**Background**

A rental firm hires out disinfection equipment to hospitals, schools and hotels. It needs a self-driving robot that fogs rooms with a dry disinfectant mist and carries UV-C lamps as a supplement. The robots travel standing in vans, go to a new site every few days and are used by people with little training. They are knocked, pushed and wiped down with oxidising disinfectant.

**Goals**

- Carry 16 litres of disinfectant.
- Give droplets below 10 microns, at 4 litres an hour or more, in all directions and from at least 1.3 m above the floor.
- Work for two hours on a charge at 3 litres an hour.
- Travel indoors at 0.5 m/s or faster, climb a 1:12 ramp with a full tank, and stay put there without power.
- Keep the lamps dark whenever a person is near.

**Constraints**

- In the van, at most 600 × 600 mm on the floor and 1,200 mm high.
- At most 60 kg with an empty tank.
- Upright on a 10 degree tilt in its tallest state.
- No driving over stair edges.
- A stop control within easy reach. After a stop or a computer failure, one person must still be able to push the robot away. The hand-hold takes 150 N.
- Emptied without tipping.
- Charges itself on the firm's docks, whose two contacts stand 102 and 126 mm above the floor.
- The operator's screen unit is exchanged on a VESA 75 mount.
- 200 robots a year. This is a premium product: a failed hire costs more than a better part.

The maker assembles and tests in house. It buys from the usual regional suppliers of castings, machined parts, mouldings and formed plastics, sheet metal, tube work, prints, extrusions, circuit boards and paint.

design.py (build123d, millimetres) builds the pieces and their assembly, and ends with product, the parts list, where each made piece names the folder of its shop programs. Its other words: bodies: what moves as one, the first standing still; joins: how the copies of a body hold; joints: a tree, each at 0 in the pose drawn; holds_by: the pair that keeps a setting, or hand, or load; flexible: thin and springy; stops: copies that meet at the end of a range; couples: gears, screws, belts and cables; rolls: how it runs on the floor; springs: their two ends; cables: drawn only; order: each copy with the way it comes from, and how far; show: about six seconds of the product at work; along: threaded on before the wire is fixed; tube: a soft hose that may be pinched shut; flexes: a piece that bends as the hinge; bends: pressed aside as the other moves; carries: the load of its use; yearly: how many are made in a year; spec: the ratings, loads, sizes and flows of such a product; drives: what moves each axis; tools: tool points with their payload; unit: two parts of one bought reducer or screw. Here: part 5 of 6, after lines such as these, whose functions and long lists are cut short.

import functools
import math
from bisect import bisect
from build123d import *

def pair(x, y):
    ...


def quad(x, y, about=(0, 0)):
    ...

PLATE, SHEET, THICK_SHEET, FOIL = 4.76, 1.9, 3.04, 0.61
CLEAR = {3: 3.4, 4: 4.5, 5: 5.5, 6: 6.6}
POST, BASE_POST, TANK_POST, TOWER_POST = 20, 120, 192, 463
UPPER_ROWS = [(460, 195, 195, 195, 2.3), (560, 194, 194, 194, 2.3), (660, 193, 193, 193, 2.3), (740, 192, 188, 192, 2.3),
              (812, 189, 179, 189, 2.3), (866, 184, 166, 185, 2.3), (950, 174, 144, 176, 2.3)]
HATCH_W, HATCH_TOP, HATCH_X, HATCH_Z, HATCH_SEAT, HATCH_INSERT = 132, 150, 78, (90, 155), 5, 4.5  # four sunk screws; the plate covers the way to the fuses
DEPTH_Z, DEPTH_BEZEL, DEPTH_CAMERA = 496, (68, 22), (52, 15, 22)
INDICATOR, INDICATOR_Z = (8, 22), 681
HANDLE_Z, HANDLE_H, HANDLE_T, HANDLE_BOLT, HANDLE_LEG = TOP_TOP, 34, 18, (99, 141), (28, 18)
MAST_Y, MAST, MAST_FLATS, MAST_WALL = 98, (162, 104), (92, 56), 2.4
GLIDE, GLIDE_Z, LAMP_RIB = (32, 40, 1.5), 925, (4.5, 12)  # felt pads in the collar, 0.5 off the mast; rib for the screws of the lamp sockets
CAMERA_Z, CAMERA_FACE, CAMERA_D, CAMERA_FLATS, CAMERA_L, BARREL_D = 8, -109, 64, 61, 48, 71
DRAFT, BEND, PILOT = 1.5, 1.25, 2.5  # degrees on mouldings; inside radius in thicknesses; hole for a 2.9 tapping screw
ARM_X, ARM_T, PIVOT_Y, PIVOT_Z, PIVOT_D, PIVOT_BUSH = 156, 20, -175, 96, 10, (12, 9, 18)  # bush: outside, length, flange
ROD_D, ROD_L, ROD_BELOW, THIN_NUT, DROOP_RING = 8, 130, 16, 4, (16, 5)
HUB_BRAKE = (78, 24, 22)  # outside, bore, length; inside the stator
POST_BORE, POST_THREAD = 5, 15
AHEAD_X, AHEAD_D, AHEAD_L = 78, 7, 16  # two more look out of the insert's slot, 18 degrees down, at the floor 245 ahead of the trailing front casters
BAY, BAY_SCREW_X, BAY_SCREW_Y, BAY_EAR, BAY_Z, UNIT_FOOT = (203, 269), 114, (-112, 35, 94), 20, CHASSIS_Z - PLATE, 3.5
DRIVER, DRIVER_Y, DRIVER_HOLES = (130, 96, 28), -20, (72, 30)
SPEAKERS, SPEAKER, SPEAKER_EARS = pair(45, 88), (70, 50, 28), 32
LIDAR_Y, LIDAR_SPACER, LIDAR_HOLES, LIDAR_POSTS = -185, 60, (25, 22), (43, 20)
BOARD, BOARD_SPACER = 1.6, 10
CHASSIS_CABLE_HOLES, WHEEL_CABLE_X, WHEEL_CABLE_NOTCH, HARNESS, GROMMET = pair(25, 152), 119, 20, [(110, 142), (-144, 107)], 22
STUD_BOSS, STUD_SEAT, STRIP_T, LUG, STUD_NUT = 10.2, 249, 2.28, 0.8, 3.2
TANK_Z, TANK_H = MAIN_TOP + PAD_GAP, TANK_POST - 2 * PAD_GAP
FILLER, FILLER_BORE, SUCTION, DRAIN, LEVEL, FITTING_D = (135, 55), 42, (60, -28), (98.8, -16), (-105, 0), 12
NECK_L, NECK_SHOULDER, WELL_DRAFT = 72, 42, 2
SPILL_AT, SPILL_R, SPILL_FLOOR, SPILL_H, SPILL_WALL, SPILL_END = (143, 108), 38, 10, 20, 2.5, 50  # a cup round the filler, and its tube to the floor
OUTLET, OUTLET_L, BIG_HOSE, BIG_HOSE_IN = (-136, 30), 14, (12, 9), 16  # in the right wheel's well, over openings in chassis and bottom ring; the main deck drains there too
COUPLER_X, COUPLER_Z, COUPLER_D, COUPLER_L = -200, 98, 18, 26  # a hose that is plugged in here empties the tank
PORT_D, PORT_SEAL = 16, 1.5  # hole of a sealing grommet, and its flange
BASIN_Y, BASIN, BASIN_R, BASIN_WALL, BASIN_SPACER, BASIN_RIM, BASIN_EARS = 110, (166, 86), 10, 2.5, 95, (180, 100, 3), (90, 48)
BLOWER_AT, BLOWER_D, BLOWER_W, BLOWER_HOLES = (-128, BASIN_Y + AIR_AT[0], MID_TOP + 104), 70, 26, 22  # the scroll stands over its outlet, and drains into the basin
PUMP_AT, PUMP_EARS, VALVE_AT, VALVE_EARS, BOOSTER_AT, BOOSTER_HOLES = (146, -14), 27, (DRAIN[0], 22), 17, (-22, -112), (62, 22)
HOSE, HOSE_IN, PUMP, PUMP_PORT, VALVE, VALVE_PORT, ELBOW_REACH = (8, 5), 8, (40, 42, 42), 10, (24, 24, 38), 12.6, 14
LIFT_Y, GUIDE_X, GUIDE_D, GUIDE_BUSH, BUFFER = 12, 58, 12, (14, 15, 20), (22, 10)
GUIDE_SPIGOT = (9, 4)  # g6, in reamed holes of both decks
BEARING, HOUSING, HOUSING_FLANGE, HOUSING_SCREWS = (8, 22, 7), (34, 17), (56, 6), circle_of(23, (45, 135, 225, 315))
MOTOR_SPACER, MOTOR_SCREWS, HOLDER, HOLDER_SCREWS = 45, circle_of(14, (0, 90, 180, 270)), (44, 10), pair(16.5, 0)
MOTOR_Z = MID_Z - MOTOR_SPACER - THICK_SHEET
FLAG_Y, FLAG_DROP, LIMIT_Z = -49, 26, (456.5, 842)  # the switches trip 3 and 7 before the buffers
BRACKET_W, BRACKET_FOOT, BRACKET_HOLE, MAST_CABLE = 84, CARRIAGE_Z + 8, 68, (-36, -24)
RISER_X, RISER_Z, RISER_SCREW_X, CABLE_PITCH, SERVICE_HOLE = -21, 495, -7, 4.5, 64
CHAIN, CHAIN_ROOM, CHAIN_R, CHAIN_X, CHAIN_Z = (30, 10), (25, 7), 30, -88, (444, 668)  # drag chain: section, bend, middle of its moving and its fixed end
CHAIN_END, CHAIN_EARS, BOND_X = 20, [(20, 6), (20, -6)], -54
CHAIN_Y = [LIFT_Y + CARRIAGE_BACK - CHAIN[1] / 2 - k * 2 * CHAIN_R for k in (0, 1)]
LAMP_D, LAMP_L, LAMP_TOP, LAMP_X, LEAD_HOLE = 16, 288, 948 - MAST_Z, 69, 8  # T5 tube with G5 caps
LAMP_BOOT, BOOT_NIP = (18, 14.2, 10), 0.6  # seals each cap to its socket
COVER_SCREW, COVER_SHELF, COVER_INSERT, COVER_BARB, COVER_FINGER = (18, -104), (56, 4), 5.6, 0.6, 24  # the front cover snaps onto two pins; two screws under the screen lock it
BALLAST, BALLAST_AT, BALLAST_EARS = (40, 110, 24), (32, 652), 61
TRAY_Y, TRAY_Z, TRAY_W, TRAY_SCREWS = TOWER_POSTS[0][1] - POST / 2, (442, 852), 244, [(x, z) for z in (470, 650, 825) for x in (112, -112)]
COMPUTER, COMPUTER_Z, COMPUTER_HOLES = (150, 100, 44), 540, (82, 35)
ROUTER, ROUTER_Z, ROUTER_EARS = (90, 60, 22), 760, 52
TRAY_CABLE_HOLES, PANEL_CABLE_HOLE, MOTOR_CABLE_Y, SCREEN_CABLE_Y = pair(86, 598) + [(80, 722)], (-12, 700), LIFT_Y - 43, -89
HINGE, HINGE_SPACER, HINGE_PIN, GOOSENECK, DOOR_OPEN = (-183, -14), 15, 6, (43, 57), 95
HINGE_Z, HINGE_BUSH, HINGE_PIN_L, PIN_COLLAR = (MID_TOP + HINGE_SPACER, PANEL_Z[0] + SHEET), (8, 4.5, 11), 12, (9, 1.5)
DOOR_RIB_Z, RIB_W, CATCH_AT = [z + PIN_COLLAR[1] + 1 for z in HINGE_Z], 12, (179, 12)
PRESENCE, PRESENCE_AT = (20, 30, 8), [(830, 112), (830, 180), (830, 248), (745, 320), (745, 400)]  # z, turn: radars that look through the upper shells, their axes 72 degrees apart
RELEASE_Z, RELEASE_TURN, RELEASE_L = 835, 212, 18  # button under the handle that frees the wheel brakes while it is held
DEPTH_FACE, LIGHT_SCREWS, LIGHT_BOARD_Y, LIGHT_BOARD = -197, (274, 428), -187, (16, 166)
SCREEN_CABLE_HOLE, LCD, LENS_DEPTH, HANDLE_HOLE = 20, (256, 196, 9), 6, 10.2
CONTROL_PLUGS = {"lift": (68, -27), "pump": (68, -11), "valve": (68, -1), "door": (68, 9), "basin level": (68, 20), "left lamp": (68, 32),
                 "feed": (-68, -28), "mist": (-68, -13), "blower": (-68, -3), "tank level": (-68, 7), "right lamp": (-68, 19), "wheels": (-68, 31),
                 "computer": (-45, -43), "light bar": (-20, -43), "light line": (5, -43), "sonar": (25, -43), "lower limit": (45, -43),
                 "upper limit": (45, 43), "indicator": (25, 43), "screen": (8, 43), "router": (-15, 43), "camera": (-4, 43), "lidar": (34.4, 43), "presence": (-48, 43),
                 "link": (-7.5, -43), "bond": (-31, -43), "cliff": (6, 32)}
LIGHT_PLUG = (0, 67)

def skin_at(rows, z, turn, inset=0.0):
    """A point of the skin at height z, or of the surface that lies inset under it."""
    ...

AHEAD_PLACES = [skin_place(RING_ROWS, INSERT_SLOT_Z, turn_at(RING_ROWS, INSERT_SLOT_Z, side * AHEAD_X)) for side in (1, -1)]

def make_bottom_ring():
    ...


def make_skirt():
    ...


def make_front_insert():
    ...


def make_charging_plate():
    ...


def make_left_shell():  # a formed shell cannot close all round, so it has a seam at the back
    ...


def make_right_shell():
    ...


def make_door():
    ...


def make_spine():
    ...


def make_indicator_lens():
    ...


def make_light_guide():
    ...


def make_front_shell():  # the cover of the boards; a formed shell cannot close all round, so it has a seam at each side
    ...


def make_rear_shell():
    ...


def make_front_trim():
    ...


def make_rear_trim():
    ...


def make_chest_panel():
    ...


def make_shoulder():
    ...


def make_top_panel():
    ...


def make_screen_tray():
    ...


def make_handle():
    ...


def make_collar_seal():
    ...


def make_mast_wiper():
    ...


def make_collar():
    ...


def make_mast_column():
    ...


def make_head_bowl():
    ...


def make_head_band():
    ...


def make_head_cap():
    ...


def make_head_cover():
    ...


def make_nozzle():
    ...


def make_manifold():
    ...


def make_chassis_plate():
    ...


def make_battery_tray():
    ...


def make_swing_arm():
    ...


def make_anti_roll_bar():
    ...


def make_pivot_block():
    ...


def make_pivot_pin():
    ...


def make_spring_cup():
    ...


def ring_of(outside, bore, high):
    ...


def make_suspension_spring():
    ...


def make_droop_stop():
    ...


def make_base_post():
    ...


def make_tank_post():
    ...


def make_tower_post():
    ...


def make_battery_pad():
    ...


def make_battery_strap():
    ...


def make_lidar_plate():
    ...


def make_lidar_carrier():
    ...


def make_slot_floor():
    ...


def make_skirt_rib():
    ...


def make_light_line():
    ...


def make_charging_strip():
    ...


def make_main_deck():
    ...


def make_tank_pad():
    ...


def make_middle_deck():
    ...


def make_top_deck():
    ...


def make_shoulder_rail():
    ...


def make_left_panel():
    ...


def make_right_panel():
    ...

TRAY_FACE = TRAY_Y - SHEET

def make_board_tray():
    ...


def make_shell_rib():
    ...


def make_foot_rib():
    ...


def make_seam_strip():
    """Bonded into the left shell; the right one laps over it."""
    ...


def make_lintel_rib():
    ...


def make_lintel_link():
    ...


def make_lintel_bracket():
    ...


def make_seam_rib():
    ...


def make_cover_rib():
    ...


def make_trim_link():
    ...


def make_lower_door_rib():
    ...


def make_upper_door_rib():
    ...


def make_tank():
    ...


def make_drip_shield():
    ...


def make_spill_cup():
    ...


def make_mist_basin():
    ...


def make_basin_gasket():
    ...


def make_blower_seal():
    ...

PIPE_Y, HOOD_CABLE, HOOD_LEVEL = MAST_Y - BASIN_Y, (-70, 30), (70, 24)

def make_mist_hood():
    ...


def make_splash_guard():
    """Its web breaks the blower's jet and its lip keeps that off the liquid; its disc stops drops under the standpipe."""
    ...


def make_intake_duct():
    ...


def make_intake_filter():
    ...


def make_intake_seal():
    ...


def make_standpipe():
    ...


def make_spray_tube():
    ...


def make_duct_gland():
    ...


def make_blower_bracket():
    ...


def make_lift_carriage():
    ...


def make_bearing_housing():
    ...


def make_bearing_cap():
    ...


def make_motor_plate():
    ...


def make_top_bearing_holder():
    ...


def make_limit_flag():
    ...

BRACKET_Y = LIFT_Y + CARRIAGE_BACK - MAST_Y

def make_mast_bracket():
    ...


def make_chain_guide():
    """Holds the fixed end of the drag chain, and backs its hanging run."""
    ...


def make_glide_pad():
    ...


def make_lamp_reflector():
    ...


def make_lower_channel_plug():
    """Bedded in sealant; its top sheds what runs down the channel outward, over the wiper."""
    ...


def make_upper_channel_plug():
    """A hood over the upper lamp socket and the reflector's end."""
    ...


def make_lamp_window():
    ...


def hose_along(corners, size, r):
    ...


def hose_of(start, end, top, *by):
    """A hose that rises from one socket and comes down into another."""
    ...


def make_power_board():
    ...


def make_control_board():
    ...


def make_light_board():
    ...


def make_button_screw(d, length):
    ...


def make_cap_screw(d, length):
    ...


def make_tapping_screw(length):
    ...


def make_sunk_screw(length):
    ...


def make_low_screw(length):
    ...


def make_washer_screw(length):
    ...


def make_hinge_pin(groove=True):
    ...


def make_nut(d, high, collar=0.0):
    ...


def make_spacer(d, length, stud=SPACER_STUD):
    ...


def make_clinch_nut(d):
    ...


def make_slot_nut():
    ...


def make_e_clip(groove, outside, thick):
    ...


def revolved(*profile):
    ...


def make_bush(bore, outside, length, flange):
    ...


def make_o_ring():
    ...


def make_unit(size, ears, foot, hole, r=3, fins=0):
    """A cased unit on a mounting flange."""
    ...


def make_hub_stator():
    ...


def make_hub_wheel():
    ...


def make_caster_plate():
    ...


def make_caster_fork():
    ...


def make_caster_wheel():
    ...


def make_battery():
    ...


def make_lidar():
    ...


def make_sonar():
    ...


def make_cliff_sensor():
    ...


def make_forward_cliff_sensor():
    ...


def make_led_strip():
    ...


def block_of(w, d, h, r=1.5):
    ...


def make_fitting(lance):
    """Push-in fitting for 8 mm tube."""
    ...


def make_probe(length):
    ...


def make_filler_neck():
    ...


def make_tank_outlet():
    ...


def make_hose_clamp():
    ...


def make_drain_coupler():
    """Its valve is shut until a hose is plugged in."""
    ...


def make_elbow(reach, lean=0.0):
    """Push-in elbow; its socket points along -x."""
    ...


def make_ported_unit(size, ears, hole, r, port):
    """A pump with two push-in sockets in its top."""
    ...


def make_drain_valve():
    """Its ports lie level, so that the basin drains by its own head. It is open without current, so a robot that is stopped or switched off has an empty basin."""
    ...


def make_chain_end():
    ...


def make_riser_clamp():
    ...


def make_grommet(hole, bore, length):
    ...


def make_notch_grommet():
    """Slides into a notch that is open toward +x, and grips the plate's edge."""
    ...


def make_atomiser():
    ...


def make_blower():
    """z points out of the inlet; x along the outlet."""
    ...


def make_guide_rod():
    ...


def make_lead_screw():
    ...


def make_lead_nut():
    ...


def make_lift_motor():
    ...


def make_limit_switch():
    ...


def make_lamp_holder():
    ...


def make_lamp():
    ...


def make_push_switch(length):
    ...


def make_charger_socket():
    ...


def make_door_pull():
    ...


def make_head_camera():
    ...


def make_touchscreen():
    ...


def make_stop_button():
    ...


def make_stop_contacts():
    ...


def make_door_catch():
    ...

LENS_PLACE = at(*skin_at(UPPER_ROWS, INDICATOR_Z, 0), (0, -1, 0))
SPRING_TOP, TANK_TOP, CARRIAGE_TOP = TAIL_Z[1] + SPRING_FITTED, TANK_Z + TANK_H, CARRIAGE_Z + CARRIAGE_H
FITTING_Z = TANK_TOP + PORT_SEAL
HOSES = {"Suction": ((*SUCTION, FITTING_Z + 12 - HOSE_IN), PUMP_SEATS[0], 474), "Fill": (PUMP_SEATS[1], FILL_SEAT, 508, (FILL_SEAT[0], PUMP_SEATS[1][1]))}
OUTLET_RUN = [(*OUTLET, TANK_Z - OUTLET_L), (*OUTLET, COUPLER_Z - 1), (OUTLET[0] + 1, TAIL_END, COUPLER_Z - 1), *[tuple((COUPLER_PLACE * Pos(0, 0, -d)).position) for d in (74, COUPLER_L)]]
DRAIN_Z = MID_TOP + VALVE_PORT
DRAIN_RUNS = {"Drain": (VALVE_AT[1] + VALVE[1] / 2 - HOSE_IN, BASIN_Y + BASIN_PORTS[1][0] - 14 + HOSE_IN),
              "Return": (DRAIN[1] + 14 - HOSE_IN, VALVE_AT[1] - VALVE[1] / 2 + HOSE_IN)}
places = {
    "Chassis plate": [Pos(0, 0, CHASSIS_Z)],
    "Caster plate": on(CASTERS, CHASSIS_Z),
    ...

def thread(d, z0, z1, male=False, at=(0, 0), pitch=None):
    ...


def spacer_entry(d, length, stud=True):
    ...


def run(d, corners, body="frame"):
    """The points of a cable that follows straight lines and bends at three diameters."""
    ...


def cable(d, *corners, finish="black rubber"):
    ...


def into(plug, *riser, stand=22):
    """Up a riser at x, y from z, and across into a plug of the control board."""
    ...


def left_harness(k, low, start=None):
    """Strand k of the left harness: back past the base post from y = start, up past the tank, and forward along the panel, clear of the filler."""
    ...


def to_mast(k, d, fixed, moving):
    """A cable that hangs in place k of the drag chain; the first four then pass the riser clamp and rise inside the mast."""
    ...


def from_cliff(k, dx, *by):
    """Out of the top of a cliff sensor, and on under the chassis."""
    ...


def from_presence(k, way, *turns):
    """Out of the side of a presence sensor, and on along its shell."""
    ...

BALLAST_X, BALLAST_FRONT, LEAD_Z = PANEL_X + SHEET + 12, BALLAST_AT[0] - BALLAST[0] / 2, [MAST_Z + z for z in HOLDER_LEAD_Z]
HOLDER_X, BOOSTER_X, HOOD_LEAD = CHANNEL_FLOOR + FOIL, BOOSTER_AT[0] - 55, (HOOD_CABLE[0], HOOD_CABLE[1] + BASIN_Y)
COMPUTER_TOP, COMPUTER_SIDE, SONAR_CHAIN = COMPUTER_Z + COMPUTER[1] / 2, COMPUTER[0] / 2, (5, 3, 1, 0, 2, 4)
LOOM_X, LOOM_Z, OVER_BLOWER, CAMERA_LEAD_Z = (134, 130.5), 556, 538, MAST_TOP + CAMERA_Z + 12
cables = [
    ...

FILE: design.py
    cable(3, *from_cliff(2, 4, (140, -128), (88, -100), (88, 118), (60, 150)), *from_cliff(4, 4)[::-1]),
    *[cable(3, *[(p * Pos(0, 0, -AHEAD_L - d)).position for d in (0, 7)], *from_cliff(k, 0)[::-1]) for k, p in enumerate(AHEAD_PLACES)],
    cable(3, *from_cliff(4, -4), *from_cliff(5, 4)[::-1]),
    cable(3, *from_cliff(5, -4, (-21, 147)), (-21, 147, 100), (-21, 140, 126), *left_harness(6, 126), *into("cliff", 22, -134, LOOM_Z + 24, stand=28)),
    cable(5, (0, LIFT_Y - 16, MOTOR_Z - 105), (0, LIFT_Y - 34, MOTOR_Z - 105), (0, MOTOR_CABLE_Y + 6, 415), *into("lift", 100, -97, 415)),
    cable(3, (PUMP_AT[0], PUMP_AT[1] - PUMP[1] / 2, 422), (PUMP_AT[0], -97, 422), *into("pump", 105, -97, 422)),
    cable(3, (VALVE_AT[0] - VALVE[0] / 2, VALVE_AT[1], 425), (76, VALVE_AT[1], 425), (76, -88, 425), *into("valve", 110, -88, 425)),
    cable(3, (*CATCH_AT, 412), (CATCH_AT[0], -10, 412), (152, -104, 412), *into("door", 112, -104, 412)),
    cable(3, (HOOD_LEVEL[0] + 8.5, HOOD_LEVEL[1] + BASIN_Y, 513), (126.5, 129, 513), (126.5, 129, LOOM_Z - 5), (126.5, -70, LOOM_Z - 5), *into("basin level", 117, -97, LOOM_Z - 5)),
    cable(3, (BALLAST_X, BALLAST_FRONT, 630), (BALLAST_X, -75, 630), *into("left lamp", 122, -97, 630)),
    cable(3, (-BALLAST_X, BALLAST_FRONT, 630), (-BALLAST_X, -75, 630), *into("right lamp", -122, -97, 630)),
    cable(3, (BOOSTER_X, -130, 420), (-100, -130, 420), (-100, -130, 470), *into("mist", -98, -110, 490)),
    cable(3, (BLOWER_AT[0] + 20, BLOWER_AT[1], BLOWER_AT[2] + 28), (-104, BLOWER_AT[1], OVER_BLOWER - 3), (-132.5, 20, OVER_BLOWER - 8), (-132.5, -84, OVER_BLOWER - 8),
          *into("blower", -113, -84, OVER_BLOWER - 8)),
    cable(3, (*LEVEL, FITTING_Z + 7), (*LEVEL, 410), (-108, -30, 410), (-96, -38, 410), (-96, -80, 410), (-116, -80, 425), (-118, -90, 450), *into("tank level", -118, -90, 470)),
    cable(3, (15, TRAY_Y + 4, LIMIT_Z[0]), (86, -48, LIMIT_Z[0]), (86, -48, 594), (86, -90, 596), (62, -98, 600), *into("lower limit")),
    cable(3, (15, TRAY_Y + 4, LIMIT_Z[1]), (80, -48, LIMIT_Z[1]), (80, -48, 722), (80, -98, 722), *into("upper limit")),
    *[cable(3, *from_presence(k, 1, 12, 27), *from_presence(k + 1, -1, 12, 27)[::-1]) for k in (0, 3)],
    cable(3, *from_presence(1, 1, 12), skin_at(UPPER_ROWS, RELEASE_Z - 22, RELEASE_TURN, 7), *from_presence(2, -1, 12)[::-1]),
    cable(3, *from_presence(2, 1, 12), (-150, -80, 800), (-148, -85, 660), (-148, -108, 660), *from_presence(3, -1, 12)[::-1]),  # with slack to take the front cover off
    cable(3, *from_presence(0, -1, 12), (85, -36, 790), (85, -36, 724), (85, -120, 724), (-48, -120, 716), *into("presence", stand=28)),
    cable(4, (CONTROL_PLUGS["computer"][0], TRAY_FACE - BOARD_SPACER - BOARD - 25, COMPUTER_TOP), *into("computer", stand=22)),
    cable(3, (0, LIGHT_BOARD_Y + BOARD + 3, sum(LIGHT_SCREWS) / 2 + LIGHT_PLUG[1]), (0, -160, sum(LIGHT_SCREWS) / 2 + LIGHT_PLUG[1]), (-20, -150, 460), (-20, -115, 595), *into("light bar", stand=36)),
    cable(3, LENS_PLACE.position + Vector(0, LENS_DEPTH + 4, 0), (0, -160, INDICATOR_Z), *into("indicator", stand=40)),
    cable(3, (-15, TRAY_FACE - ROUTER[2], 742), (-15, -102, 742), *into("router", stand=25)),
    cable(4, (-52, -102, COMPUTER_TOP), (-52, -102, 602), (-52, -112, 640), (-32, -112, 742), (-32, TRAY_FACE - ROUTER[2], 742), finish="blue rubber"),  # Ethernet
    cable(4, (0, DEPTH_FACE + DEPTH_CAMERA[2], DEPTH_Z), (0, -150, DEPTH_Z), (0, -125, 470), (0, -88, 470), (0, -88, COMPUTER_Z - COMPUTER[1] / 2)),  # depth camera
    cable(3, (4, SCREEN_CABLE_Y, 907), (4, SCREEN_CABLE_Y, 830), (8, -102, 800), *into("screen", stand=25)),
    cable(5, (-4, SCREEN_CABLE_Y, 907), (-4, SCREEN_CABLE_Y, 830), (-6, -112, 760), (-6, -112, 630), (-6, -100, 604), (-6, -100, COMPUTER_TOP)),  # video and touch
    to_mast(0, 4, [(BALLAST_X, BALLAST_FRONT, 700), (BALLAST_X, *PANEL_CABLE_HOLE), (92, *PANEL_CABLE_HOLE), (92, -56, 708), (CHAIN_X + 2 * CABLE_PITCH, -56, 708)],
            [(-32, -28, 545), (-18, -40, 565), (18, -40, 585), (38, -16, 605), (38, 0, 625), (38, 0, LEAD_Z[0]), (HOLDER_X, 0, LEAD_Z[0])]),  # left lamp

    to_mast(1, 4, [(-COMPUTER_SIDE, -88, 570), (-88, -88, 570), (-86, -88, 598), (-86, -44, 598), (CHAIN_X + CABLE_PITCH, -44, 700)],
            [(MAST_CABLE[0] - 1.5, MAST_CABLE[1] - 1.5, CAMERA_LEAD_Z), (-3, -42, CAMERA_LEAD_Z), (-3, CAMERA_FACE + CAMERA_L, CAMERA_LEAD_Z)]),  # head camera, data
    to_mast(2, 3, into("camera", stand=28)[::-1] + [(76, -104, 718), (76, -50, 718), (50, -56, 716), (CHAIN_X, -56, 716)],
            [(MAST_CABLE[0] + 1.8, MAST_CABLE[1] + 1.8, CAMERA_LEAD_Z), (3, -38, CAMERA_LEAD_Z), (3, CAMERA_FACE + CAMERA_L, CAMERA_LEAD_Z)]),  # head camera, 12 V
    to_mast(3, 4, [(-BALLAST_X, BALLAST_FRONT, 703), (-BALLAST_X, PANEL_CABLE_HOLE[0], 703)],
            [(-40, -20, 560), (-38, 0, 610), (-38, 0, LEAD_Z[0]), (-HOLDER_X, 0, LEAD_Z[0])]),  # right lamp
    to_mast(4, 2, into("bond", stand=14)[::-1] + [(-38, -90.5, 602), (-82, -90.5, 602), (-82, -50, 602), (CHAIN_X - 2 * CABLE_PITCH, -50, 694)],
            [(CHAIN_X - 2 * CABLE_PITCH, CHAIN_Y[0] - MAST_Y, CHAIN_Z[0] + 18), (CHAIN_X, BRACKET_Y + 10, CHAIN_Z[0] + 18), (BOND_X - 16, BRACKET_Y + PLATE + 1.2, CHAIN_Z[0]),
             (BOND_X - 4, BRACKET_Y + PLATE + 1.2, CHAIN_Z[0])]),  # bonds the mast, which runs in plastic bushes, to the control board's ground plane
    *[{"d": 2.5, "finish": "black plastic", "through": [[body, [CHAIN_X + side * (CHAIN[0] + CHAIN_ROOM[0]) / 4, CHAIN_Y[k], CHAIN_Z[k] - CHAIN_END / 2], [0, 0, way]]
                                                       for body, k, way in (("frame", 1, -1), ("mast", 0, 1))]} for side in (1, -1)],
    *[{"d": 2, "finish": "white rubber", "through": run(2, [(side * x, MAST_Y, z) for x, z in ((HOLDER_X, LEAD_Z[0] + 2), (44, LEAD_Z[0] + 2), (44, LEAD_Z[1]), (HOLDER_X, LEAD_Z[1]))], "mast")}
      for side in (1, -1)],  # on to each lamp's upper socket
]

SEALED = [("Suction lance", "Tank"), ("Return elbow", "Tank"), ("Tank level sensor", "Tank"), ("Fill elbow", "Mist basin"), ("Drain elbow", "Mist basin"),
          ("Basin level sensor", "Mist hood")]
CASTER_NAMES = [f"{end} {side} caster" for end in ("front", "rear") for side in ("left", "right")]

if __name__ == "__main__":
    def copies(name, piece):
        return [place * piece for place in places[name]]

    assembly = Compound(children=[
        *copies("Chassis plate", make_chassis_plate()),  # Chassis plate
        *copies("Caster plate", make_caster_plate()),  # Caster plate
        *copies("Caster fork", make_caster_fork()),  # Caster fork
        *copies("Caster wheel", make_caster_wheel()),  # Caster wheel
        *copies("Caster screw, thread lock", make_button_screw(5, 8)),  # Caster screw, thread lock
        *copies("Battery tray", make_battery_tray()),  # Battery tray
        *copies("Battery tray screw, thread lock", make_button_screw(5, 10)),  # Battery tray screw, thread lock
        *copies("Wheel driver", make_unit(DRIVER, quad(*DRIVER_HOLES), UNIT_FOOT, CLEAR[4], fins=10)),  # Wheel driver
        *copies("Speaker", make_unit(SPEAKER, [(0, SPEAKER_EARS), (0, -SPEAKER_EARS)], UNIT_FOOT, CLEAR[4], 8)),  # Speaker
        *copies("Underside screw, thread lock", make_button_screw(4, 8)),  # Underside screw, thread lock
        *copies("Speaker screw", make_button_screw(4, 8)),  # Speaker screw
        *copies("Spring rod", revolved((0, 0), (3.2, 0), (4, 0.8), (4, ROD_L - 0.8), (3.2, ROD_L), (0, ROD_L))),  # Spring rod
        *copies("Rod lock nut", make_nut(8, THIN_NUT)),  # Rod lock nut
        *copies("Rod nut", make_nut(8, 6.8, 2.4)),  # Rod nut
        *copies("Droop stop", make_droop_stop()),  # Droop stop
        *copies("Swing arm", make_swing_arm()),  # Swing arm
        *copies("Pivot bush", make_bush(PIVOT_D + 0.04, *PIVOT_BUSH)),  # Pivot bush
        *copies("Pivot block", make_pivot_block()),  # Pivot block
        *copies("Pivot pin", make_pivot_pin()),  # Pivot pin
        *copies("Pivot clip", make_e_clip(8, 16, 1)),  # Pivot clip
        *copies("Hub motor stator", make_hub_stator()),  # Hub motor stator
        *copies("Hub motor brake", ring_of(*HUB_BRAKE)),  # Hub motor brake
        *copies("Hub motor wheel", make_hub_wheel()),  # Hub motor wheel
        *copies("Axle washer", ring_of(24, 13, 2.5)),  # Axle washer
        *copies("Axle nut, thread lock", make_nut(12, 6)),  # Axle nut, thread lock
        *copies("Block screw, thread lock", make_button_screw(6, 16)),  # Block screw, thread lock
        *copies("Anti-roll bar", make_anti_roll_bar()),  # Anti-roll bar
        *copies("Anti-roll bar screw, thread lock", make_button_screw(6, 25)),  # Anti-roll bar screw, thread lock
        *copies("Suspension spring", make_suspension_spring()),  # Suspension spring
        *copies("Spring cup", make_spring_cup()),  # Spring cup
        *copies("Preload nut", make_nut(8, 6.8, 2.4)),  # Preload nut
        *copies("Base post", make_base_post()),  # Base post
        *copies("Chassis screw", make_button_screw(6, 16)),  # Chassis screw
        *copies("Battery pad", make_battery_pad()),  # Battery pad
        *copies("Battery", make_battery()),  # Battery
        *copies("Battery strap", make_battery_strap()),  # Battery strap
        *copies("Strap screw", make_button_screw(5, 8)),  # Strap screw
        *copies("Power board spacer", make_spacer(3, 10)),  # Power board spacer
        *copies("Power board", make_power_board()),  # Power board
        *copies("Power board screw", make_button_screw(3, 6)),  # Power board screw
        *copies("Lidar carrier", make_lidar_carrier()),  # Lidar carrier
        *copies("Lidar carrier screw", make_button_screw(5, 10)),  # Lidar carrier screw
        *copies("Lidar spacer", make_spacer(4, LIDAR_SPACER)),  # Lidar spacer
        *copies("Lidar plate", make_lidar_plate()),  # Lidar plate
        *copies("Lidar", make_lidar()),  # Lidar
        *copies("Lidar screw", make_button_screw(3, 8)),  # Lidar screw
        *copies("Lidar plate screw", make_button_screw(4, 8)),  # Lidar plate screw
        *copies("Ring spacer", make_spacer(4, 35)),  # Ring spacer
        *copies("Bottom ring", make_bottom_ring()),  # Bottom ring
        *copies("Front insert", make_front_insert()),  # Front insert
        *copies("Cliff sensor", make_cliff_sensor()),  # Cliff sensor
        *copies("Forward cliff sensor", make_forward_cliff_sensor()),  # Forward cliff sensor
        *copies("Ring screw", make_button_screw(4, 8)),  # Ring screw
        *copies("Skirt spacer", make_spacer(4, 95)),  # Skirt spacer
        *copies("Skirt", make_skirt()),  # Skirt
        *copies("Ultrasonic sensor", make_sonar()),  # Ultrasonic sensor
        *copies("Skirt rib", make_skirt_rib()),  # Skirt rib
        *copies("Slot floor", make_slot_floor()),  # Slot floor
        *copies("Hatch insert", revolved((1.5, -1.2), (3.5, -1.2), (3.5, 0), (HATCH_INSERT / 2 + 0.04, 0), (HATCH_INSERT / 2 + 0.04, 2.8), (1.5, 2.8))),  # Hatch insert
        *copies("Charging plate", make_charging_plate()),  # Charging plate
        *copies("Hatch screw", make_button_screw(3, 10)),  # Hatch screw
        *copies("Charging strip", make_charging_strip()),  # Charging strip
        *copies("Strip stud", revolved((0, 0), (2, 0), (2, 19.5), (1.55, 20), (0, 20))),  # Strip stud
        *copies("Strip nut", make_nut(4, STUD_NUT)),  # Strip nut
        *copies("Ring lug", ring_of(8, 4.3, LUG)),  # Ring lug
        *copies("Lug nut", make_nut(4, 2.2)),  # Lug nut
        *copies("Power switch", make_push_switch(28)),  # Power switch
        *copies("Charger socket", make_charger_socket()),  # Charger socket
        *copies("Slot floor screw", make_button_screw(4, 8)),  # Slot floor screw
        *copies("Skirt screw", make_button_screw(4, 12)),  # Skirt screw
        *copies("Main deck", make_main_deck()),  # Main deck
        *copies("Deck plug", revolved((0, -5), (SERVICE_HOLE / 2 + 0.6, -5), (SERVICE_HOLE / 2 + 0.6, 0), (36, 0), (36, 2), (0, 2))),  # Deck plug
        *copies("Light line", make_light_line()),  # Light line
        *copies("LED strip", make_led_strip()),  # LED strip
        *copies("Tank post", make_tank_post()),  # Tank post
        *copies("Tank post screw", make_button_screw(6, 16)),  # Tank post screw
        *copies("Main deck screw", make_sunk_screw(16)),  # Main deck screw
        *copies("Tank pad", make_tank_pad()),  # Tank pad
        *copies("Tank", make_tank()),  # Tank
        *copies("Filler neck", make_filler_neck()),  # Filler neck
        *copies("Filler cap", revolved((0, 0), (25, 0), (25, -12), (29, -12), (29, 2), (28, 3), (0, 3))),  # Filler cap
        *copies("Spill cup", make_spill_cup()),  # Spill cup
        *copies("Spill cup seal", make_o_ring()),  # Spill cup seal
        *copies("Spill tube", ring_of(*BIG_HOSE, TANK_TOP + NECK_SHOULDER + SPILL_FLOOR - SPILL_WALL - SPILL_END)),  # Spill tube
        *copies("Spill tube grommet", make_grommet(PORT_D + 0.4, FITTING_D - 0.4, 4)),  # Spill tube grommet
        *copies("Tank outlet", make_tank_outlet()),  # Tank outlet
        *copies("Outlet hose", hose_along(OUTLET_RUN, BIG_HOSE, 40)),  # Outlet hose
        *copies("Hose clamp", make_hose_clamp()),  # Hose clamp
        *copies("Drip shield", make_drip_shield()),  # Drip shield
        *copies("Drip shield screw, thread lock", make_button_screw(4, 8)),  # Drip shield screw, thread lock
        *copies("Drain coupler", make_drain_coupler()),  # Drain coupler
        *copies("Drain coupler nut", make_nut(COUPLER_D, 5)),  # Drain coupler nut
        *copies("Port seal", make_grommet(PORT_D + 0.4, FITTING_D - 0.4, 4)),  # Port seal
        *copies("Suction lance", make_fitting(TANK_H - 5)),  # Suction lance
        *copies("Return elbow", make_elbow(DRAIN_Z - FITTING_Z)),  # Return elbow
        *copies("Tank level sensor", make_probe(TANK_H - 10)),  # Tank level sensor
        *copies("Overflow grommet", revolved((7.55, -5), (10.2, -5), (10.2, 0), (12, 0), (12, 2), (7.55, 2))),  # Overflow grommet
        *copies("Middle deck", make_middle_deck()),  # Middle deck
        *copies("Tower post", make_tower_post()),  # Tower post
        *copies("Guide rod", make_guide_rod()),  # Guide rod
        *copies("Tower foot screw", make_low_screw(16)),  # Tower foot screw
        *copies("Bearing housing", make_bearing_housing()),  # Bearing housing
        *copies("Lead screw", make_lead_screw()),  # Lead screw
        *copies("Thrust bearing inner ring", ring_of(12.5, BEARING[0], BEARING[2])),  # Thrust bearing inner ring
        *copies("Thrust bearing outer ring", ring_of(BEARING[1], 12.6, BEARING[2])),  # Thrust bearing outer ring
        *copies("Bearing nut, thread lock", make_nut(8, 4)),  # Bearing nut, thread lock
        *copies("Bearing cap", make_bearing_cap()),  # Bearing cap
        *copies("Motor spacer", make_spacer(4, 45, 0)),  # Motor spacer
        *copies("Housing screw", make_button_screw(4, 20)),  # Housing screw
        *copies("Coupling", revolved((4, 0), (10, 0), (10, 25), (3, 25), (3, 12.5), (4, 12.5))),  # Coupling
        *copies("Motor plate", make_motor_plate()),  # Motor plate
        *copies("Lift motor", make_lift_motor()),  # Lift motor
        *copies("Lift motor shaft", revolved((0, -9.9), (4, -9.9), (4, 21), (0, 21))),  # Lift motor shaft
        *copies("Motor screw", make_button_screw(3, 8)),  # Motor screw
        *copies("Motor plate screw", make_button_screw(4, 8)),  # Motor plate screw
        *copies("End buffer", ring_of(BUFFER[0], GUIDE_D - 0.4, BUFFER[1])),  # End buffer
        *copies("Lift carriage", make_lift_carriage()),  # Lift carriage
        *copies("Guide bush", make_bush(GUIDE_D + 0.1, *GUIDE_BUSH)),  # Guide bush
        *copies("Lead nut", make_lead_nut()),  # Lead nut
        *copies("Limit flag", make_limit_flag()),  # Limit flag
        *copies("Nut screw", make_button_screw(4, 12)),  # Nut screw
        *copies("Flag screw", make_button_screw(4, 16)),  # Flag screw
        *copies("Basin spacer", make_spacer(4, 95)),  # Basin spacer
        *copies("Mist basin", make_mist_basin()),  # Mist basin
        *copies("Atomiser", make_atomiser()),  # Atomiser
        *copies("Atomiser screw", make_tapping_screw(9.5)),  # Atomiser screw
        *copies("Fill elbow", make_elbow(ELBOW_REACH, DRAFT)),  # Fill elbow
        *copies("Drain elbow", make_elbow(ELBOW_REACH)),  # Drain elbow
        *copies("Basin gasket", make_basin_gasket()),  # Basin gasket
        *copies("Mist hood", make_mist_hood()),  # Mist hood
        *copies("Splash guard", make_splash_guard()),  # Splash guard
        *copies("Splash guard screw", make_tapping_screw(9.5)),  # Splash guard screw
        *copies("Basin level sensor", make_probe(100)),  # Basin level sensor
        *copies("Small grommet", make_grommet(PORT_D + 1, 6, 4)),  # Small grommet
        *copies("Standpipe", make_standpipe()),  # Standpipe
        *copies("Duct seal", make_o_ring()),  # Duct seal
        *copies("Duct gland", make_duct_gland()),  # Duct gland
        *copies("Hood screw", make_button_screw(4, 16)),  # Hood screw
        *copies("Blower bracket", make_blower_bracket()),  # Blower bracket
        *copies("Blower", make_blower()),  # Blower
        *copies("Blower seal", make_blower_seal()),  # Blower seal
        *copies("Blower screw", make_button_screw(3, 6)),  # Blower screw
        *copies("Blower foot screw", make_button_screw(4, 8)),  # Blower foot screw
        *copies("Intake duct", make_intake_duct()),  # Intake duct
        *copies("Intake filter", make_intake_filter()),  # Intake filter
        *copies("Intake seal", make_intake_seal()),  # Intake seal
        *copies("Intake screw", make_button_screw(4, 8)),  # Intake screw
        *copies("Pump", make_ported_unit(PUMP, PUMP_EARS, CLEAR[4], 12, PUMP_PORT)),  # Pump
        *copies("Drain valve", make_drain_valve()),  # Drain valve
        *copies("Door catch", make_door_catch()),  # Door catch
        *copies("Valve screw", make_button_screw(3, 8)),  # Valve screw
        *copies("Boost converter", make_unit((110, 62, 38), quad(*BOOSTER_HOLES), 3, CLEAR[4], fins=9)),  # Boost converter
        *copies("Pump screw, thread lock", make_button_screw(4, 8)),  # Pump screw, thread lock
        *copies("Suction hose", hose_of(*HOSES["Suction"])),  # Suction hose
        *copies("Fill hose", hose_of(*HOSES["Fill"])),  # Fill hose
        *copies("Drain hose", ring_of(*HOSE, DRAIN_RUNS["Drain"][1] - DRAIN_RUNS["Drain"][0])),  # Drain hose
        *copies("Return hose", ring_of(*HOSE, DRAIN_RUNS["Return"][1] - DRAIN_RUNS["Return"][0])),  # Return hose
        *copies("Wheel cable grommet", make_notch_grommet()),  # Wheel cable grommet
        *copies("Cable grommet", make_grommet(GROMMET + 0.6, GROMMET - 3, 5)),  # Cable grommet
        *copies("Slot nut", make_slot_nut()),  # Slot nut
        *copies("Top deck", make_top_deck()),  # Top deck
        *copies("Handle nut", make_clinch_nut(6)),  # Handle nut
        *copies("Shoulder rail", make_shoulder_rail()),  # Shoulder rail
        *copies("Rail screw", make_button_screw(4, 12)),  # Rail screw
        *copies("Top deck screw", make_button_screw(6, 16)),  # Top deck screw
        *copies("Guide rod screw", make_low_screw(16)),  # Guide rod screw
        *copies("Top bearing inner ring", ring_of(12.5, BEARING[0], BEARING[2])),  # Top bearing inner ring
        *copies("Top bearing outer ring", ring_of(BEARING[1], 12.6, BEARING[2])),  # Top bearing outer ring
        *copies("Top bearing holder", make_top_bearing_holder()),  # Top bearing holder
        *copies("Holder screw", make_button_screw(4, 16)),  # Holder screw
        *copies("Mast column", make_mast_column()),  # Mast column
        *copies("Lamp reflector", make_lamp_reflector()),  # Lamp reflector
        *copies("Lead grommet", ring_of(LEAD_HOLE + 0.4, 6.2, LAMP_RIB[0] + FOIL)),  # Lead grommet
        *copies("Lamp holder", make_lamp_holder()),  # Lamp holder
        *copies("Lamp holder screw", make_button_screw(3, 8)),  # Lamp holder screw
        *copies("UV lamp", make_lamp()),  # UV lamp
        *copies("Lamp boot", ring_of(*LAMP_BOOT)),  # Lamp boot
        *copies("Lower channel plug", make_lower_channel_plug()),  # Lower channel plug
        *copies("Upper channel plug", make_upper_channel_plug()),  # Upper channel plug
        *copies("Lamp window", make_lamp_window()),  # Lamp window
        *copies("Channel plug screw", make_button_screw(3, 25)),  # Channel plug screw
        *copies("Mast bracket", make_mast_bracket()),  # Mast bracket
        *copies("Mast foot screw, thread lock", make_button_screw(5, 16)),  # Mast foot screw, thread lock
        *copies("Carriage screw, thread lock", make_cap_screw(5, 20)),  # Carriage screw, thread lock
        *copies("Riser clamp", make_riser_clamp()),  # Riser clamp
        *copies("Riser clamp screw", make_button_screw(3, 10)),  # Riser clamp screw
        *copies("Chain guide", make_chain_guide()),  # Chain guide
        *copies("Chain guide nut", make_clinch_nut(4)),  # Chain guide nut
        *copies("Chain guide screw", make_button_screw(4, 8)),  # Chain guide screw
        *copies("Chain end", make_chain_end()),  # Chain end
        *copies("Chain end nut", make_clinch_nut(3)),  # Chain end nut
        *copies("Chain end screw", make_button_screw(3, 8)),  # Chain end screw
        *copies("Bond lug", ring_of(6, 3.2, LUG)),  # Bond lug
        *copies("Bond screw", make_button_screw(3, 6)),  # Bond screw
        *copies("Glide pad", make_glide_pad()),  # Glide pad
        *copies("Collar", make_collar()),  # Collar
        *copies("Collar seal", make_collar_seal()),  # Collar seal
        *copies("Mast wiper", make_mast_wiper()),  # Mast wiper
        *copies("Collar screw", make_washer_screw(12)),  # Collar screw
        *copies("Left panel", make_left_panel()),  # Left panel
        *copies("Right panel", make_right_panel()),  # Right panel
        *copies("Ballast nut", make_clinch_nut(4)),  # Ballast nut
        *copies("Seam nut", make_clinch_nut(4)),  # Seam nut
        *copies("Cover nut", make_clinch_nut(5)),  # Cover nut
        *copies("Cover pin, thread lock", make_hinge_pin(groove=False)),  # Cover pin, thread lock
        *copies("Hinge nut", make_clinch_nut(5)),  # Hinge nut
        *copies("Ballast", make_unit(BALLAST, [(0, BALLAST_EARS), (0, -BALLAST_EARS)], 2, CLEAR[4])),  # Ballast
        *copies("Ballast screw", make_button_screw(4, 8)),  # Ballast screw
        *copies("Panel screw", make_washer_screw(8)),  # Panel screw
        *copies("Board tray", make_board_tray()),  # Board tray
        *copies("Tray nut", make_clinch_nut(4)),  # Tray nut
        *copies("Board nut", make_clinch_nut(3)),  # Board nut
        *copies("Limit switch", make_limit_switch()),  # Limit switch
        *copies("Limit switch screw", make_button_screw(3, 6)),  # Limit switch screw
        *copies("Computer", make_unit(COMPUTER, quad(*COMPUTER_HOLES), 2, CLEAR[4], fins=13)),  # Computer
        *copies("Router", make_unit(ROUTER, pair(ROUTER_EARS, 0), 2, CLEAR[4])),  # Router
        *copies("Computer screw", make_button_screw(4, 8)),  # Computer screw
        *copies("Control board spacer", make_spacer(3, 10)),  # Control board spacer
        *copies("Control board", make_control_board()),  # Control board
        *copies("Control board screw", make_button_screw(3, 6)),  # Control board screw
        *copies("Tray screw", make_washer_screw(8)),  # Tray screw
        *copies("Hinge spacer", make_spacer(5, 15)),  # Hinge spacer
        *copies("Middle deck screw", make_button_screw(6, 16)),  # Middle deck screw
        *copies("Left shell", make_left_shell()),  # Left shell
        *copies("Right shell", make_right_shell()),  # Right shell
        *copies("Shell rib", make_shell_rib()),  # Shell rib
        *copies("Foot rib", make_foot_rib()),  # Foot rib
        *copies("Seam strip", make_seam_strip()),  # Seam strip
        *copies("Lintel rib", make_lintel_rib()),  # Lintel rib
        *copies("Lintel link", make_lintel_link()),  # Lintel link
        *copies("Lintel bracket", make_lintel_bracket()),  # Lintel bracket
        *copies("Lintel nut", make_clinch_nut(4)),  # Lintel nut
        *copies("Lintel bracket screw", make_button_screw(4, 8)),  # Lintel bracket screw
        *copies("Lintel screw", make_button_screw(4, 12)),  # Lintel screw
        *copies("Foot rib screw", make_button_screw(4, 10)),  # Foot rib screw
        *copies("Spine", make_spine()),  # Spine
        *copies("Light guide", make_light_guide()),  # Light guide
        *copies("Light board", make_light_board()),  # Light board
        *copies("Light board screw", make_tapping_screw(9.5)),  # Light board screw
        *copies("Depth camera", block_of(*DEPTH_CAMERA)),  # Depth camera
        *copies("Shell screw", make_button_screw(4, 12)),  # Shell screw
        *copies("Door", make_door()),  # Door
        *copies("Door pull", make_door_pull()),  # Door pull
        *copies("Lower door rib", make_lower_door_rib()),  # Lower door rib
        *copies("Upper door rib", make_upper_door_rib()),  # Upper door rib
        *copies("Hinge bush", make_bush(HINGE_PIN + 0.1, *HINGE_BUSH)),  # Hinge bush
        *copies("Door keeper", block_of(14, 12, 1.5)),  # Door keeper
        *copies("Hinge pin, thread lock", make_hinge_pin()),  # Hinge pin, thread lock
        *copies("Hinge clip", make_e_clip(5, 11, 0.7)),  # Hinge clip
        *copies("Front shell", make_front_shell()),  # Front shell
        *copies("Rear shell", make_rear_shell()),  # Rear shell
        *copies("Front trim", make_front_trim()),  # Front trim
        *copies("Rear trim", make_rear_trim()),  # Rear trim
        *copies("Presence sensor", block_of(*PRESENCE)),  # Presence sensor
        *copies("Brake release button", make_push_switch(RELEASE_L)),  # Brake release button
        *copies("Seam rib", make_seam_rib()),  # Seam rib
        *copies("Cover rib", make_cover_rib()),  # Cover rib
        *copies("Cover screw", make_button_screw(4, 16)),  # Cover screw
        *copies("Trim link", make_trim_link()),  # Trim link
        *copies("Chest panel", make_chest_panel()),  # Chest panel
        *copies("Cover insert", revolved((2, -1.2), (4.5, -1.2), (4.5, 0), (COVER_INSERT / 2 + 0.04, 0), (COVER_INSERT / 2 + 0.04, 3.8), (2, 3.8))),  # Cover insert
        *copies("Indicator lens", make_indicator_lens()),  # Indicator lens
        *copies("Indicator lamp", block_of(8, 20, 4)),  # Indicator lamp
        *copies("Stop button", make_stop_button()),  # Stop button
        *copies("Stop button contacts", make_stop_contacts()),  # Stop button contacts
        *copies("Seam screw", make_button_screw(4, 12)),  # Seam screw
        *copies("Handle", make_handle()),  # Handle
        *copies("Handle sleeve", ring_of(10, 6.4, HANDLE_LEG[1])),  # Handle sleeve
        *copies("Handle washer", ring_of(18, 6.4, 1.6)),  # Handle washer
        *copies("Handle screw", make_button_screw(6, 30)),  # Handle screw
        *copies("Shoulder", make_shoulder()),  # Shoulder
        *copies("Top panel", make_top_panel()),  # Top panel
        *copies("Screen tray", make_screen_tray()),  # Screen tray
        *copies("Screen screw", make_button_screw(4, 16)),  # Screen screw
        *copies("Touchscreen", make_touchscreen()),  # Touchscreen
        *copies("Touchscreen screw", make_button_screw(3, 8)),  # Touchscreen screw
        *copies("Head bowl", make_head_bowl()),  # Head bowl
        *copies("Head camera", make_head_camera()),  # Head camera
        *copies("Camera screw", make_button_screw(3, 6)),  # Camera screw
        *copies("Mast top screw", make_button_screw(5, 16)),  # Mast top screw
        *copies("Manifold", make_manifold()),  # Manifold
        *copies("Spray tube", make_spray_tube()),  # Spray tube
        *copies("Head band", make_head_band()),  # Head band
        *copies("Head cap", make_head_cap()),  # Head cap
        *copies("Head cover", make_head_cover()),  # Head cover
        *copies("Head screw", make_tapping_screw(25)),  # Head screw
        *copies("Nozzle", make_nozzle()),  # Nozzle
    ])

product = {
    "name": "Dry-mist disinfection robot",
    "yearly": 200,
    "pieces": {
        "Chassis plate": {"folder": "chassis_plate", "material": "mild steel S235", "finish": "dark grey paint"},
        "Caster plate": {"bought": "swivel caster 50 mm, polyurethane, 40 kg", "material": "steel", "finish": "zinc steel", "grams": 80},
        "Caster fork": {"bought": "swivel caster 50 mm, polyurethane, 40 kg", "material": "steel", "finish": "black paint", "grams": 50},
        "Caster wheel": {"bought": "swivel caster 50 mm, polyurethane, 40 kg", "material": "polyurethane", "finish": "black rubber", "grams": 45},
        "Caster screw, thread lock": {"bought": "ISO7380 M5x8", "material": "stainless steel 304", "finish": "stainless steel"},
        "Battery tray": {"folder": "battery_tray", "material": "mild steel S235", "finish": "dark grey paint"},
        "Battery tray screw, thread lock": {"bought": "ISO7380 M5x10", "material": "stainless steel 304", "finish": "stainless steel"},
        "Wheel driver": {"bought": "dual hub servo driver 24 V, 2 x 15 A, 30 A peak, CAN, two brake outputs of 1 A", "material": "aluminium", "finish": "black paint", "grams": 430},
        "Speaker": {"bought": "boxed speaker 4 ohm 5 W", "material": "ABS", "finish": "black plastic", "grams": 90},
        "Underside screw, thread lock": {"bought": "ISO7380 M4x8", "material": "stainless steel 304", "finish": "stainless steel"},
        "Speaker screw": {"bought": "button head screw M4x8 with a nylon locking patch", "material": "stainless steel 304", "finish": "stainless steel", "grams": 1.2, "threads": [thread(4, 0, -8, True)]},
        "Spring rod": {"bought": "stud bolt DIN 976 M8 x 130", "material": "steel", "finish": "zinc steel", "grams": 40, "threads": [thread(8, 0, ROD_L, True)]},
        "Rod lock nut": {"bought": "ISO4035 M8"},
        "Rod nut": {"bought": "ISO7040 M8"},
        "Droop stop": {"folder": "droop_stop", "material": "rubber NR", "finish": "black rubber"},
        "Swing arm": {"folder": "swing_arm", "material": "aluminium 6061-T6", "finish": "aluminium"},
        "Pivot bush": {"bought": "flanged polymer plain bush 10x12x9", "material": "acetal (POM)", "finish": "grey plastic", "grams": 1},
        "Pivot block": {"folder": "pivot_block", "material": "aluminium 6061-T6", "finish": "aluminium"},
        "Pivot pin": {"folder": "pivot_pin", "material": "stainless steel 303", "finish": "stainless steel"},
        "Pivot clip": {"bought": "DIN6799 8"},
        "Hub motor stator": {"bought": "hub motor 24 V 150 W, 165 mm tyre, direct drive, Hall sensors, 1024 line encoder and spring-applied brake 5 N m, 24 V 10 W", "material": "steel", "finish": "steel", "grams": 1500, "threads": [thread(12, -ARM_T, -ARM_T - 12, True)]},
        "Hub motor brake": {"bought": "hub motor 24 V 150 W, 165 mm tyre, direct drive, Hall sensors, 1024 line encoder and spring-applied brake 5 N m, 24 V 10 W", "material": "steel", "finish": "blackened steel", "grams": 520},
        "Hub motor wheel": {"bought": "hub motor 24 V 150 W, 165 mm tyre, direct drive, Hall sensors, 1024 line encoder and spring-applied brake 5 N m, 24 V 10 W", "material": "aluminium", "finish": "black rubber", "grams": 1400},
        "Axle washer": {"bought": "ISO7089 M12"},
        "Axle nut, thread lock": {"bought": "ISO4035 M12"},
        "Block screw, thread lock": {"bought": "ISO7380 M6x16", "material": "stainless steel 304", "finish": "stainless steel"},
        "Anti-roll bar": {"folder": "anti_roll_bar", "material": "structural steel S355", "finish": "dark grey paint"},
        "Anti-roll bar screw, thread lock": {"bought": "ISO7380 M6x25", "material": "stainless steel 304", "finish": "stainless steel"},
        "Suspension spring": {"folder": "suspension_spring", "material": "spring steel", "finish": "steel"},
        "Spring cup": {"folder": "spring_cup", "material": "acetal (POM)", "finish": "black plastic"},
        "Preload nut": {"bought": "ISO7040 M8"},
        "Base post": {"folder": "base_post", "material": "aluminium 6063-T6", "finish": "aluminium"},
        "Chassis screw": {"bought": "ISO7380 M6x16", "material": "stainless steel 304", "finish": "stainless steel"},
        "Battery pad": {"folder": "battery_pad", "material": "foam", "finish": "black rubber"},
        "Battery": {"bought": "LiFePO4 battery 25.6 V 30 Ah with protection circuit, balancing, thermistor and XT60 socket", "material": "ABS", "finish": "black plastic", "grams": 7600},
        "Battery strap": {"folder": "battery_strap", "material": "mild steel S235", "finish": "black paint"},
        "Strap screw": {"bought": "ISO7380 M5x8", "material": "stainless steel 304", "finish": "stainless steel"},
        "Power board spacer": spacer_entry(3, 10),
        "Power board": {"folder": "power_board", "material": "FR4", "finish": "green paint"},
        "Power board screw": {"bought": "ISO7380 M3x6", "material": "stainless steel 304", "finish": "stainless steel"},
        "Lidar carrier": {"folder": "lidar_carrier", "material": "aluminium 5052-H32", "finish": "aluminium"},
        "Lidar carrier screw": {"bought": "ISO7380 M5x10", "material": "stainless steel 304", "finish": "stainless steel"},
        "Lidar spacer": spacer_entry(4, LIDAR_SPACER),
        "Lidar plate": {"folder": "lidar_plate", "material": "aluminium 5052-H32", "finish": "aluminium"},
        "Lidar": {"bought": "2D lidar scanner 25 m, 12 V 3 W", "material": "PC", "finish": "black plastic", "grams": 190, "threads": [thread(3, 0, 7, at=p) for p in quad(*LIDAR_HOLES)]},
        "Lidar screw": {"bought": "ISO7380 M3x8", "material": "stainless steel 304", "finish": "stainless steel"},
        "Lidar plate screw": {"bought": "ISO7380 M4x8", "material": "stainless steel 304", "finish": "stainless steel"},
        "Ring spacer": spacer_entry(4, 35),
        "Bottom ring": {"folder": "bottom_ring", "material": "ABS", "finish": "#a9abad paint"},
        "Front insert": {"folder": "front_insert", "material": "resin", "finish": "black paint"},
        "Cliff sensor": {"bought": "infrared cliff sensor 5 V 20 mA, 20 to 80 mm, in a rubber sleeve", "material": "rubber", "finish": "black plastic", "grams": 6},
        "Forward cliff sensor": {"bought": "laser time-of-flight floor sensor 5 V 30 mA, 50 to 400 mm, 100 Hz, switching output, in a rubber sleeve", "material": "rubber", "finish": "#a9abad plastic", "grams": 4},
        "Ring screw": {"bought": "ISO7380 M4x8", "material": "stainless steel 304", "finish": "stainless steel"},
        "Skirt spacer": spacer_entry(4, 95),
        "Skirt": {"folder": "skirt", "material": "ABS", "finish": "white paint"},
        "Ultrasonic sensor": {"bought": "ultrasonic sensor pair 40 kHz 5 V, I2C, in rubber sleeves", "material": "rubber", "finish": "dark grey plastic", "grams": 14},
        "Skirt rib": {"folder": "skirt_rib", "material": "ABS", "finish": "black plastic"},
        "Slot floor": {"folder": "slot_floor", "material": "ABS", "finish": "black plastic"},
        "Hatch insert": {"bought": "flanged knurled brass insert M3, for thin plastic walls", "material": "brass C360", "finish": "brass", "grams": 0.5, "threads": [thread(3, 2.8, -1.2)]},
        "Charging plate": {"folder": "charging_plate", "material": "resin", "finish": "white paint"},
        "Hatch screw": {"bought": "ISO7380 M3x10", "material": "stainless steel 304", "finish": "stainless steel"},
        "Charging strip": {"folder": "charging_strip", "material": "brass C260", "finish": "nickel"},
        "Strip stud": {"bought": "STUD M4x20"},
        "Strip nut": {"bought": "ISO4032 M4"},
        "Ring lug": {"bought": "ring terminal M4 for 2.5 mm2 wire", "material": "copper", "finish": "nickel", "grams": 0.3},
        "Lug nut": {"bought": "ISO4035 M4"},
        "Power switch": {"bought": "latching push switch 19 mm, snap-in, 24 V 5 A", "material": "PC", "finish": "dark grey plastic", "grams": 15},
        "Charger socket": {"bought": "DC socket 5.5 x 2.5 for a 19 mm hole, snap-in, 30 V 5 A", "material": "PC", "finish": "dark grey plastic", "grams": 8},
        "Slot floor screw": {"bought": "ISO7380 M4x8"},
        "Skirt screw": {"bought": "ISO7380 M4x12", "material": "stainless steel 304", "finish": "stainless steel"},
        "Main deck": {"folder": "main_deck", "material": "aluminium 5052-H32", "finish": "black paint"},
        "Deck plug": {"bought": "blanking plug for a 64 mm hole", "material": "rubber EPDM", "finish": "black rubber", "grams": 12},
        "Light line": {"folder": "light_line", "material": "acrylic", "finish": "#19c8f0 plastic"},

        "LED strip": {"bought": "flexible LED strip 4 mm, 12 V 3 W", "material": "PET", "finish": "black plastic", "grams": 10},
        "Tank post": {"folder": "tank_post", "material": "aluminium 6063-T6", "finish": "aluminium"},
        "Tank post screw": {"bought": "ISO7380 M6x16", "material": "stainless steel 304", "finish": "stainless steel"},
        "Main deck screw": {"bought": "ISO10642 M6x16", "material": "stainless steel 304", "finish": "stainless steel"},
        "Tank pad": {"folder": "tank_pad", "material": "foam", "finish": "black rubber"},
        "Tank": {"folder": "tank", "material": "HDPE", "finish": "#e9e6dc plastic"},
        "Filler neck": {"bought": "spin-weld filler neck 72 mm long, 50 mm thread", "material": "HDPE", "finish": "#e9e6dc plastic", "grams": 58, "threads": [thread(50, NECK_L, NECK_L - 12, True, pitch=3)]},
        "Filler cap": {"bought": "vented tank cap with gasket, 50 mm thread", "material": "PP", "finish": "blue plastic", "grams": 14, "threads": [thread(50, 0, -12, pitch=3)]},
        "Spill cup": {"folder": "spill_cup", "material": "resin", "finish": "grey plastic"},
        "Spill cup seal": {"bought": "ORING 50x2", "material": "rubber EPDM"},
        "Spill tube": {"bought": "polyurethane tube 12 x 9, cut to length", "material": "TPU", "finish": "#cfe3ee plastic", "flexible": True, "tube": 12},
        "Spill tube grommet": {"bought": "top-hat grommet 12x16", "material": "rubber EPDM", "finish": "black rubber", "grams": 1},
        "Tank outlet": {"bought": "spin-weld outlet with a 9 mm hose barb", "material": "HDPE", "finish": "#e9e6dc plastic", "grams": 5},
        "Outlet hose": {"bought": "polyurethane tube 12 x 9, cut to length", "material": "TPU", "finish": "#cfe3ee plastic", "flexible": True, "tube": 12},
        "Hose clamp": {"bought": "stepless ear clamp 10.8 to 13.3 mm", "material": "stainless steel 304", "finish": "stainless steel", "grams": 2},
        "Drip shield": {"folder": "drip_shield", "material": "aluminium 5052-H32", "finish": "aluminium"},
        "Drip shield screw, thread lock": {"bought": "ISO7380 M4x8", "material": "stainless steel 304", "finish": "stainless steel"},
        "Drain coupler": {"bought": "valved quick coupler with a 9 mm hose barb, panel mount M18x1, EPDM", "material": "PP", "finish": "white plastic", "grams": 8, "threads": [thread(COUPLER_D, -2, -COUPLER_L, True, pitch=1)]},
        "Drain coupler nut": {"bought": "panel nut M18x1", "material": "PP", "finish": "white plastic", "grams": 1, "threads": [thread(COUPLER_D, 0, 5, pitch=1)]},
        "Port seal": {"bought": "top-hat grommet 12x16", "material": "rubber EPDM", "finish": "black rubber", "grams": 1},
        "Suction lance": {"bought": "suction lance for 8 mm tube", "material": "PP", "finish": "white plastic", "grams": 10},
        "Return elbow": {"bought": "long push-in elbow for 8 mm tube", "material": "PP", "finish": "white plastic", "grams": 5},
        "Tank level sensor": {"bought": "capacitive level probe 175 mm, 5 V, push-in", "material": "PP", "finish": "black plastic", "grams": 25},
        "Overflow grommet": {"bought": "top-hat grommet 15x20", "material": "rubber EPDM", "finish": "black rubber", "grams": 2},
        "Middle deck": {"folder": "middle_deck", "material": "aluminium 5052-H32", "finish": "aluminium"},
        "Tower post": {"folder": "tower_post", "material": "aluminium 6063-T6", "finish": "aluminium"},
        "Guide rod": {"bought": "ground stainless guide shaft 12 h6 x 463, both ends stepped to 9 g6 and tapped M6", "material": "stainless steel 420", "finish": "stainless steel", "grams": 400, "threads": [thread(6, -GUIDE_SPIGOT[1], POST_THREAD), thread(6, TOWER_POST + GUIDE_SPIGOT[1], TOWER_POST - POST_THREAD)]},
        "Tower foot screw": {"bought": "low flat-head socket screw M6x16, head 13 x 2", "material": "stainless steel 304", "finish": "stainless steel", "grams": 5, "threads": [thread(6, 0, -16, True)]},
        "Bearing housing": {"folder": "bearing_housing", "material": "aluminium 6061-T6", "finish": "aluminium"},
        "Lead screw": {"bought": "lead screw Tr14x3 stainless with flanged POM nut, ends machined", "material": "stainless steel 304", "finish": "stainless steel", "grams": 440, "threads": [thread(8, -14, -21, True)]},
        "Thrust bearing inner ring": {"bought": "stainless angular contact ball bearing S708, 8x22x7", "material": "stainless steel 420", "finish": "steel", "grams": 4},
        "Thrust bearing outer ring": {"bought": "stainless angular contact ball bearing S708, 8x22x7", "material": "stainless steel 420", "finish": "steel", "grams": 8},
        "Bearing nut, thread lock": {"bought": "ISO4035 M8", "material": "stainless steel 304", "finish": "stainless steel"},
        "Bearing cap": {"folder": "bearing_cap", "material": "stainless steel 304", "finish": "stainless steel"},
        "Motor spacer": spacer_entry(4, 45, False),
        "Housing screw": {"bought": "ISO7380 M4x20", "material": "stainless steel 304", "finish": "stainless steel"},
        "Coupling": {"bought": "plug-in jaw coupling 20x25 with clamp hubs, bores 6 and 8, 2 N m", "material": "aluminium", "finish": "aluminium", "grams": 16},
        "Motor plate": {"folder": "motor_plate", "material": "aluminium 5052-H32", "finish": "aluminium"},
        "Lift motor": {"bought": "planetary gear motor 24 V 30 W 10:1, 480 rpm, with encoder and suppression capacitors", "material": "steel", "finish": "steel", "grams": 480, "threads": [thread(3, 0, -7, at=p) for p in MOTOR_SCREWS]},
        "Lift motor shaft": {"bought": "planetary gear motor 24 V 30 W 10:1, 480 rpm, with encoder and suppression capacitors", "material": "steel", "finish": "steel", "grams": 15},
        "Motor screw": {"bought": "ISO7380 M3x8", "material": "stainless steel 304", "finish": "stainless steel"},
        "Motor plate screw": {"bought": "ISO7380 M4x8", "material": "stainless steel 304", "finish": "stainless steel"},
        "End buffer": {"bought": "rubber stop ring 12x22x10, tight on its shaft", "material": "rubber NBR", "finish": "black rubber", "grams": 3},
        "Lift carriage": {"folder": "lift_carriage", "material": "aluminium 6061-T6", "finish": "aluminium"},
        "Guide bush": {"bought": "flanged polymer plain bush 12x14x15", "material": "acetal (POM)", "finish": "grey plastic", "grams": 1},
        "Lead nut": {"bought": "lead screw Tr14x3 stainless with flanged POM nut, ends machined", "material": "acetal (POM)", "finish": "black plastic", "grams": 20},
        "Limit flag": {"folder": "limit_flag", "material": "stainless steel 304", "finish": "stainless steel"},
        "Nut screw": {"bought": "ISO7380 M4x12", "material": "stainless steel 304", "finish": "stainless steel"},
        "Flag screw": {"bought": "ISO7380 M4x16", "material": "stainless steel 304", "finish": "stainless steel"},
        "Basin spacer": spacer_entry(4, 95),
        "Mist basin": {"folder": "mist_basin", "material": "PP", "finish": "white plastic"},
        "Atomiser": {"bought": "ultrasonic atomiser, ten 1.7 MHz discs, 48 V 300 W, 5 l/h, with dry-run cut-out", "material": "stainless steel 316", "finish": "stainless steel", "grams": 750},
        "Atomiser screw": {"bought": "TAPPING 2.9x9.5", "material": "stainless steel 316"},
        "Fill elbow": {"bought": "push-in elbow for 8 mm tube", "material": "PP", "finish": "white plastic", "grams": 4},
        "Drain elbow": {"bought": "push-in elbow for 8 mm tube", "material": "PP", "finish": "white plastic", "grams": 5},
        "Basin gasket": {"folder": "basin_gasket", "material": "foam", "finish": "black rubber"},
        "Mist hood": {"folder": "mist_hood", "material": "ABS", "finish": "grey plastic"},
        "Splash guard": {"folder": "splash_guard", "material": "stainless steel 316", "finish": "stainless steel"},
        "Splash guard screw": {"bought": "TAPPING 2.9x9.5", "material": "stainless steel 316"},
        "Basin level sensor": {"bought": "capacitive level probe 100 mm, 5 V, push-in", "material": "PP", "finish": "black plastic", "grams": 16},
        "Small grommet": {"bought": "slit sealing grommet 6x16, for a lead with its plug on", "material": "rubber EPDM", "finish": "black rubber", "grams": 1.5},
        "Standpipe": {"folder": "standpipe", "material": "PVC", "finish": "grey plastic"},
        "Duct seal": {"bought": "ORING 50x2", "material": "rubber EPDM"},
        "Duct gland": {"folder": "duct_gland", "material": "PVC", "finish": "grey plastic"},
        "Hood screw": {"bought": "ISO7380 M4x16", "material": "stainless steel 304", "finish": "stainless steel"},
        "Blower bracket": {"folder": "blower_bracket", "material": "aluminium 5052-H32", "finish": "aluminium"},
        "Blower": {"bought": "radial blower fan 24 V 12 W, 70 mm, 25 m3/h at 330 Pa, flanged outlet", "material": "PBT-GF30", "finish": "black plastic", "grams": 85, "threads": [thread(3, 0, -5, at=p) for p in quad(BLOWER_HOLES, BLOWER_HOLES)]},
        "Blower seal": {"folder": "blower_seal", "material": "foam", "finish": "black rubber"},
        "Blower screw": {"bought": "ISO7380 M3x6", "material": "stainless steel 304", "finish": "stainless steel"},
        "Blower foot screw": {"bought": "ISO7380 M4x8", "material": "stainless steel 304", "finish": "stainless steel"},
        "Intake duct": {"folder": "intake_duct", "material": "resin", "finish": "grey plastic"},
        "Intake filter": {"folder": "intake_filter", "material": "foam", "finish": "black rubber"},
        "Intake seal": {"bought": "self-adhesive EPDM foam tape 5 x 4, cut to length", "material": "foam", "finish": "black rubber", "grams": 0.8},
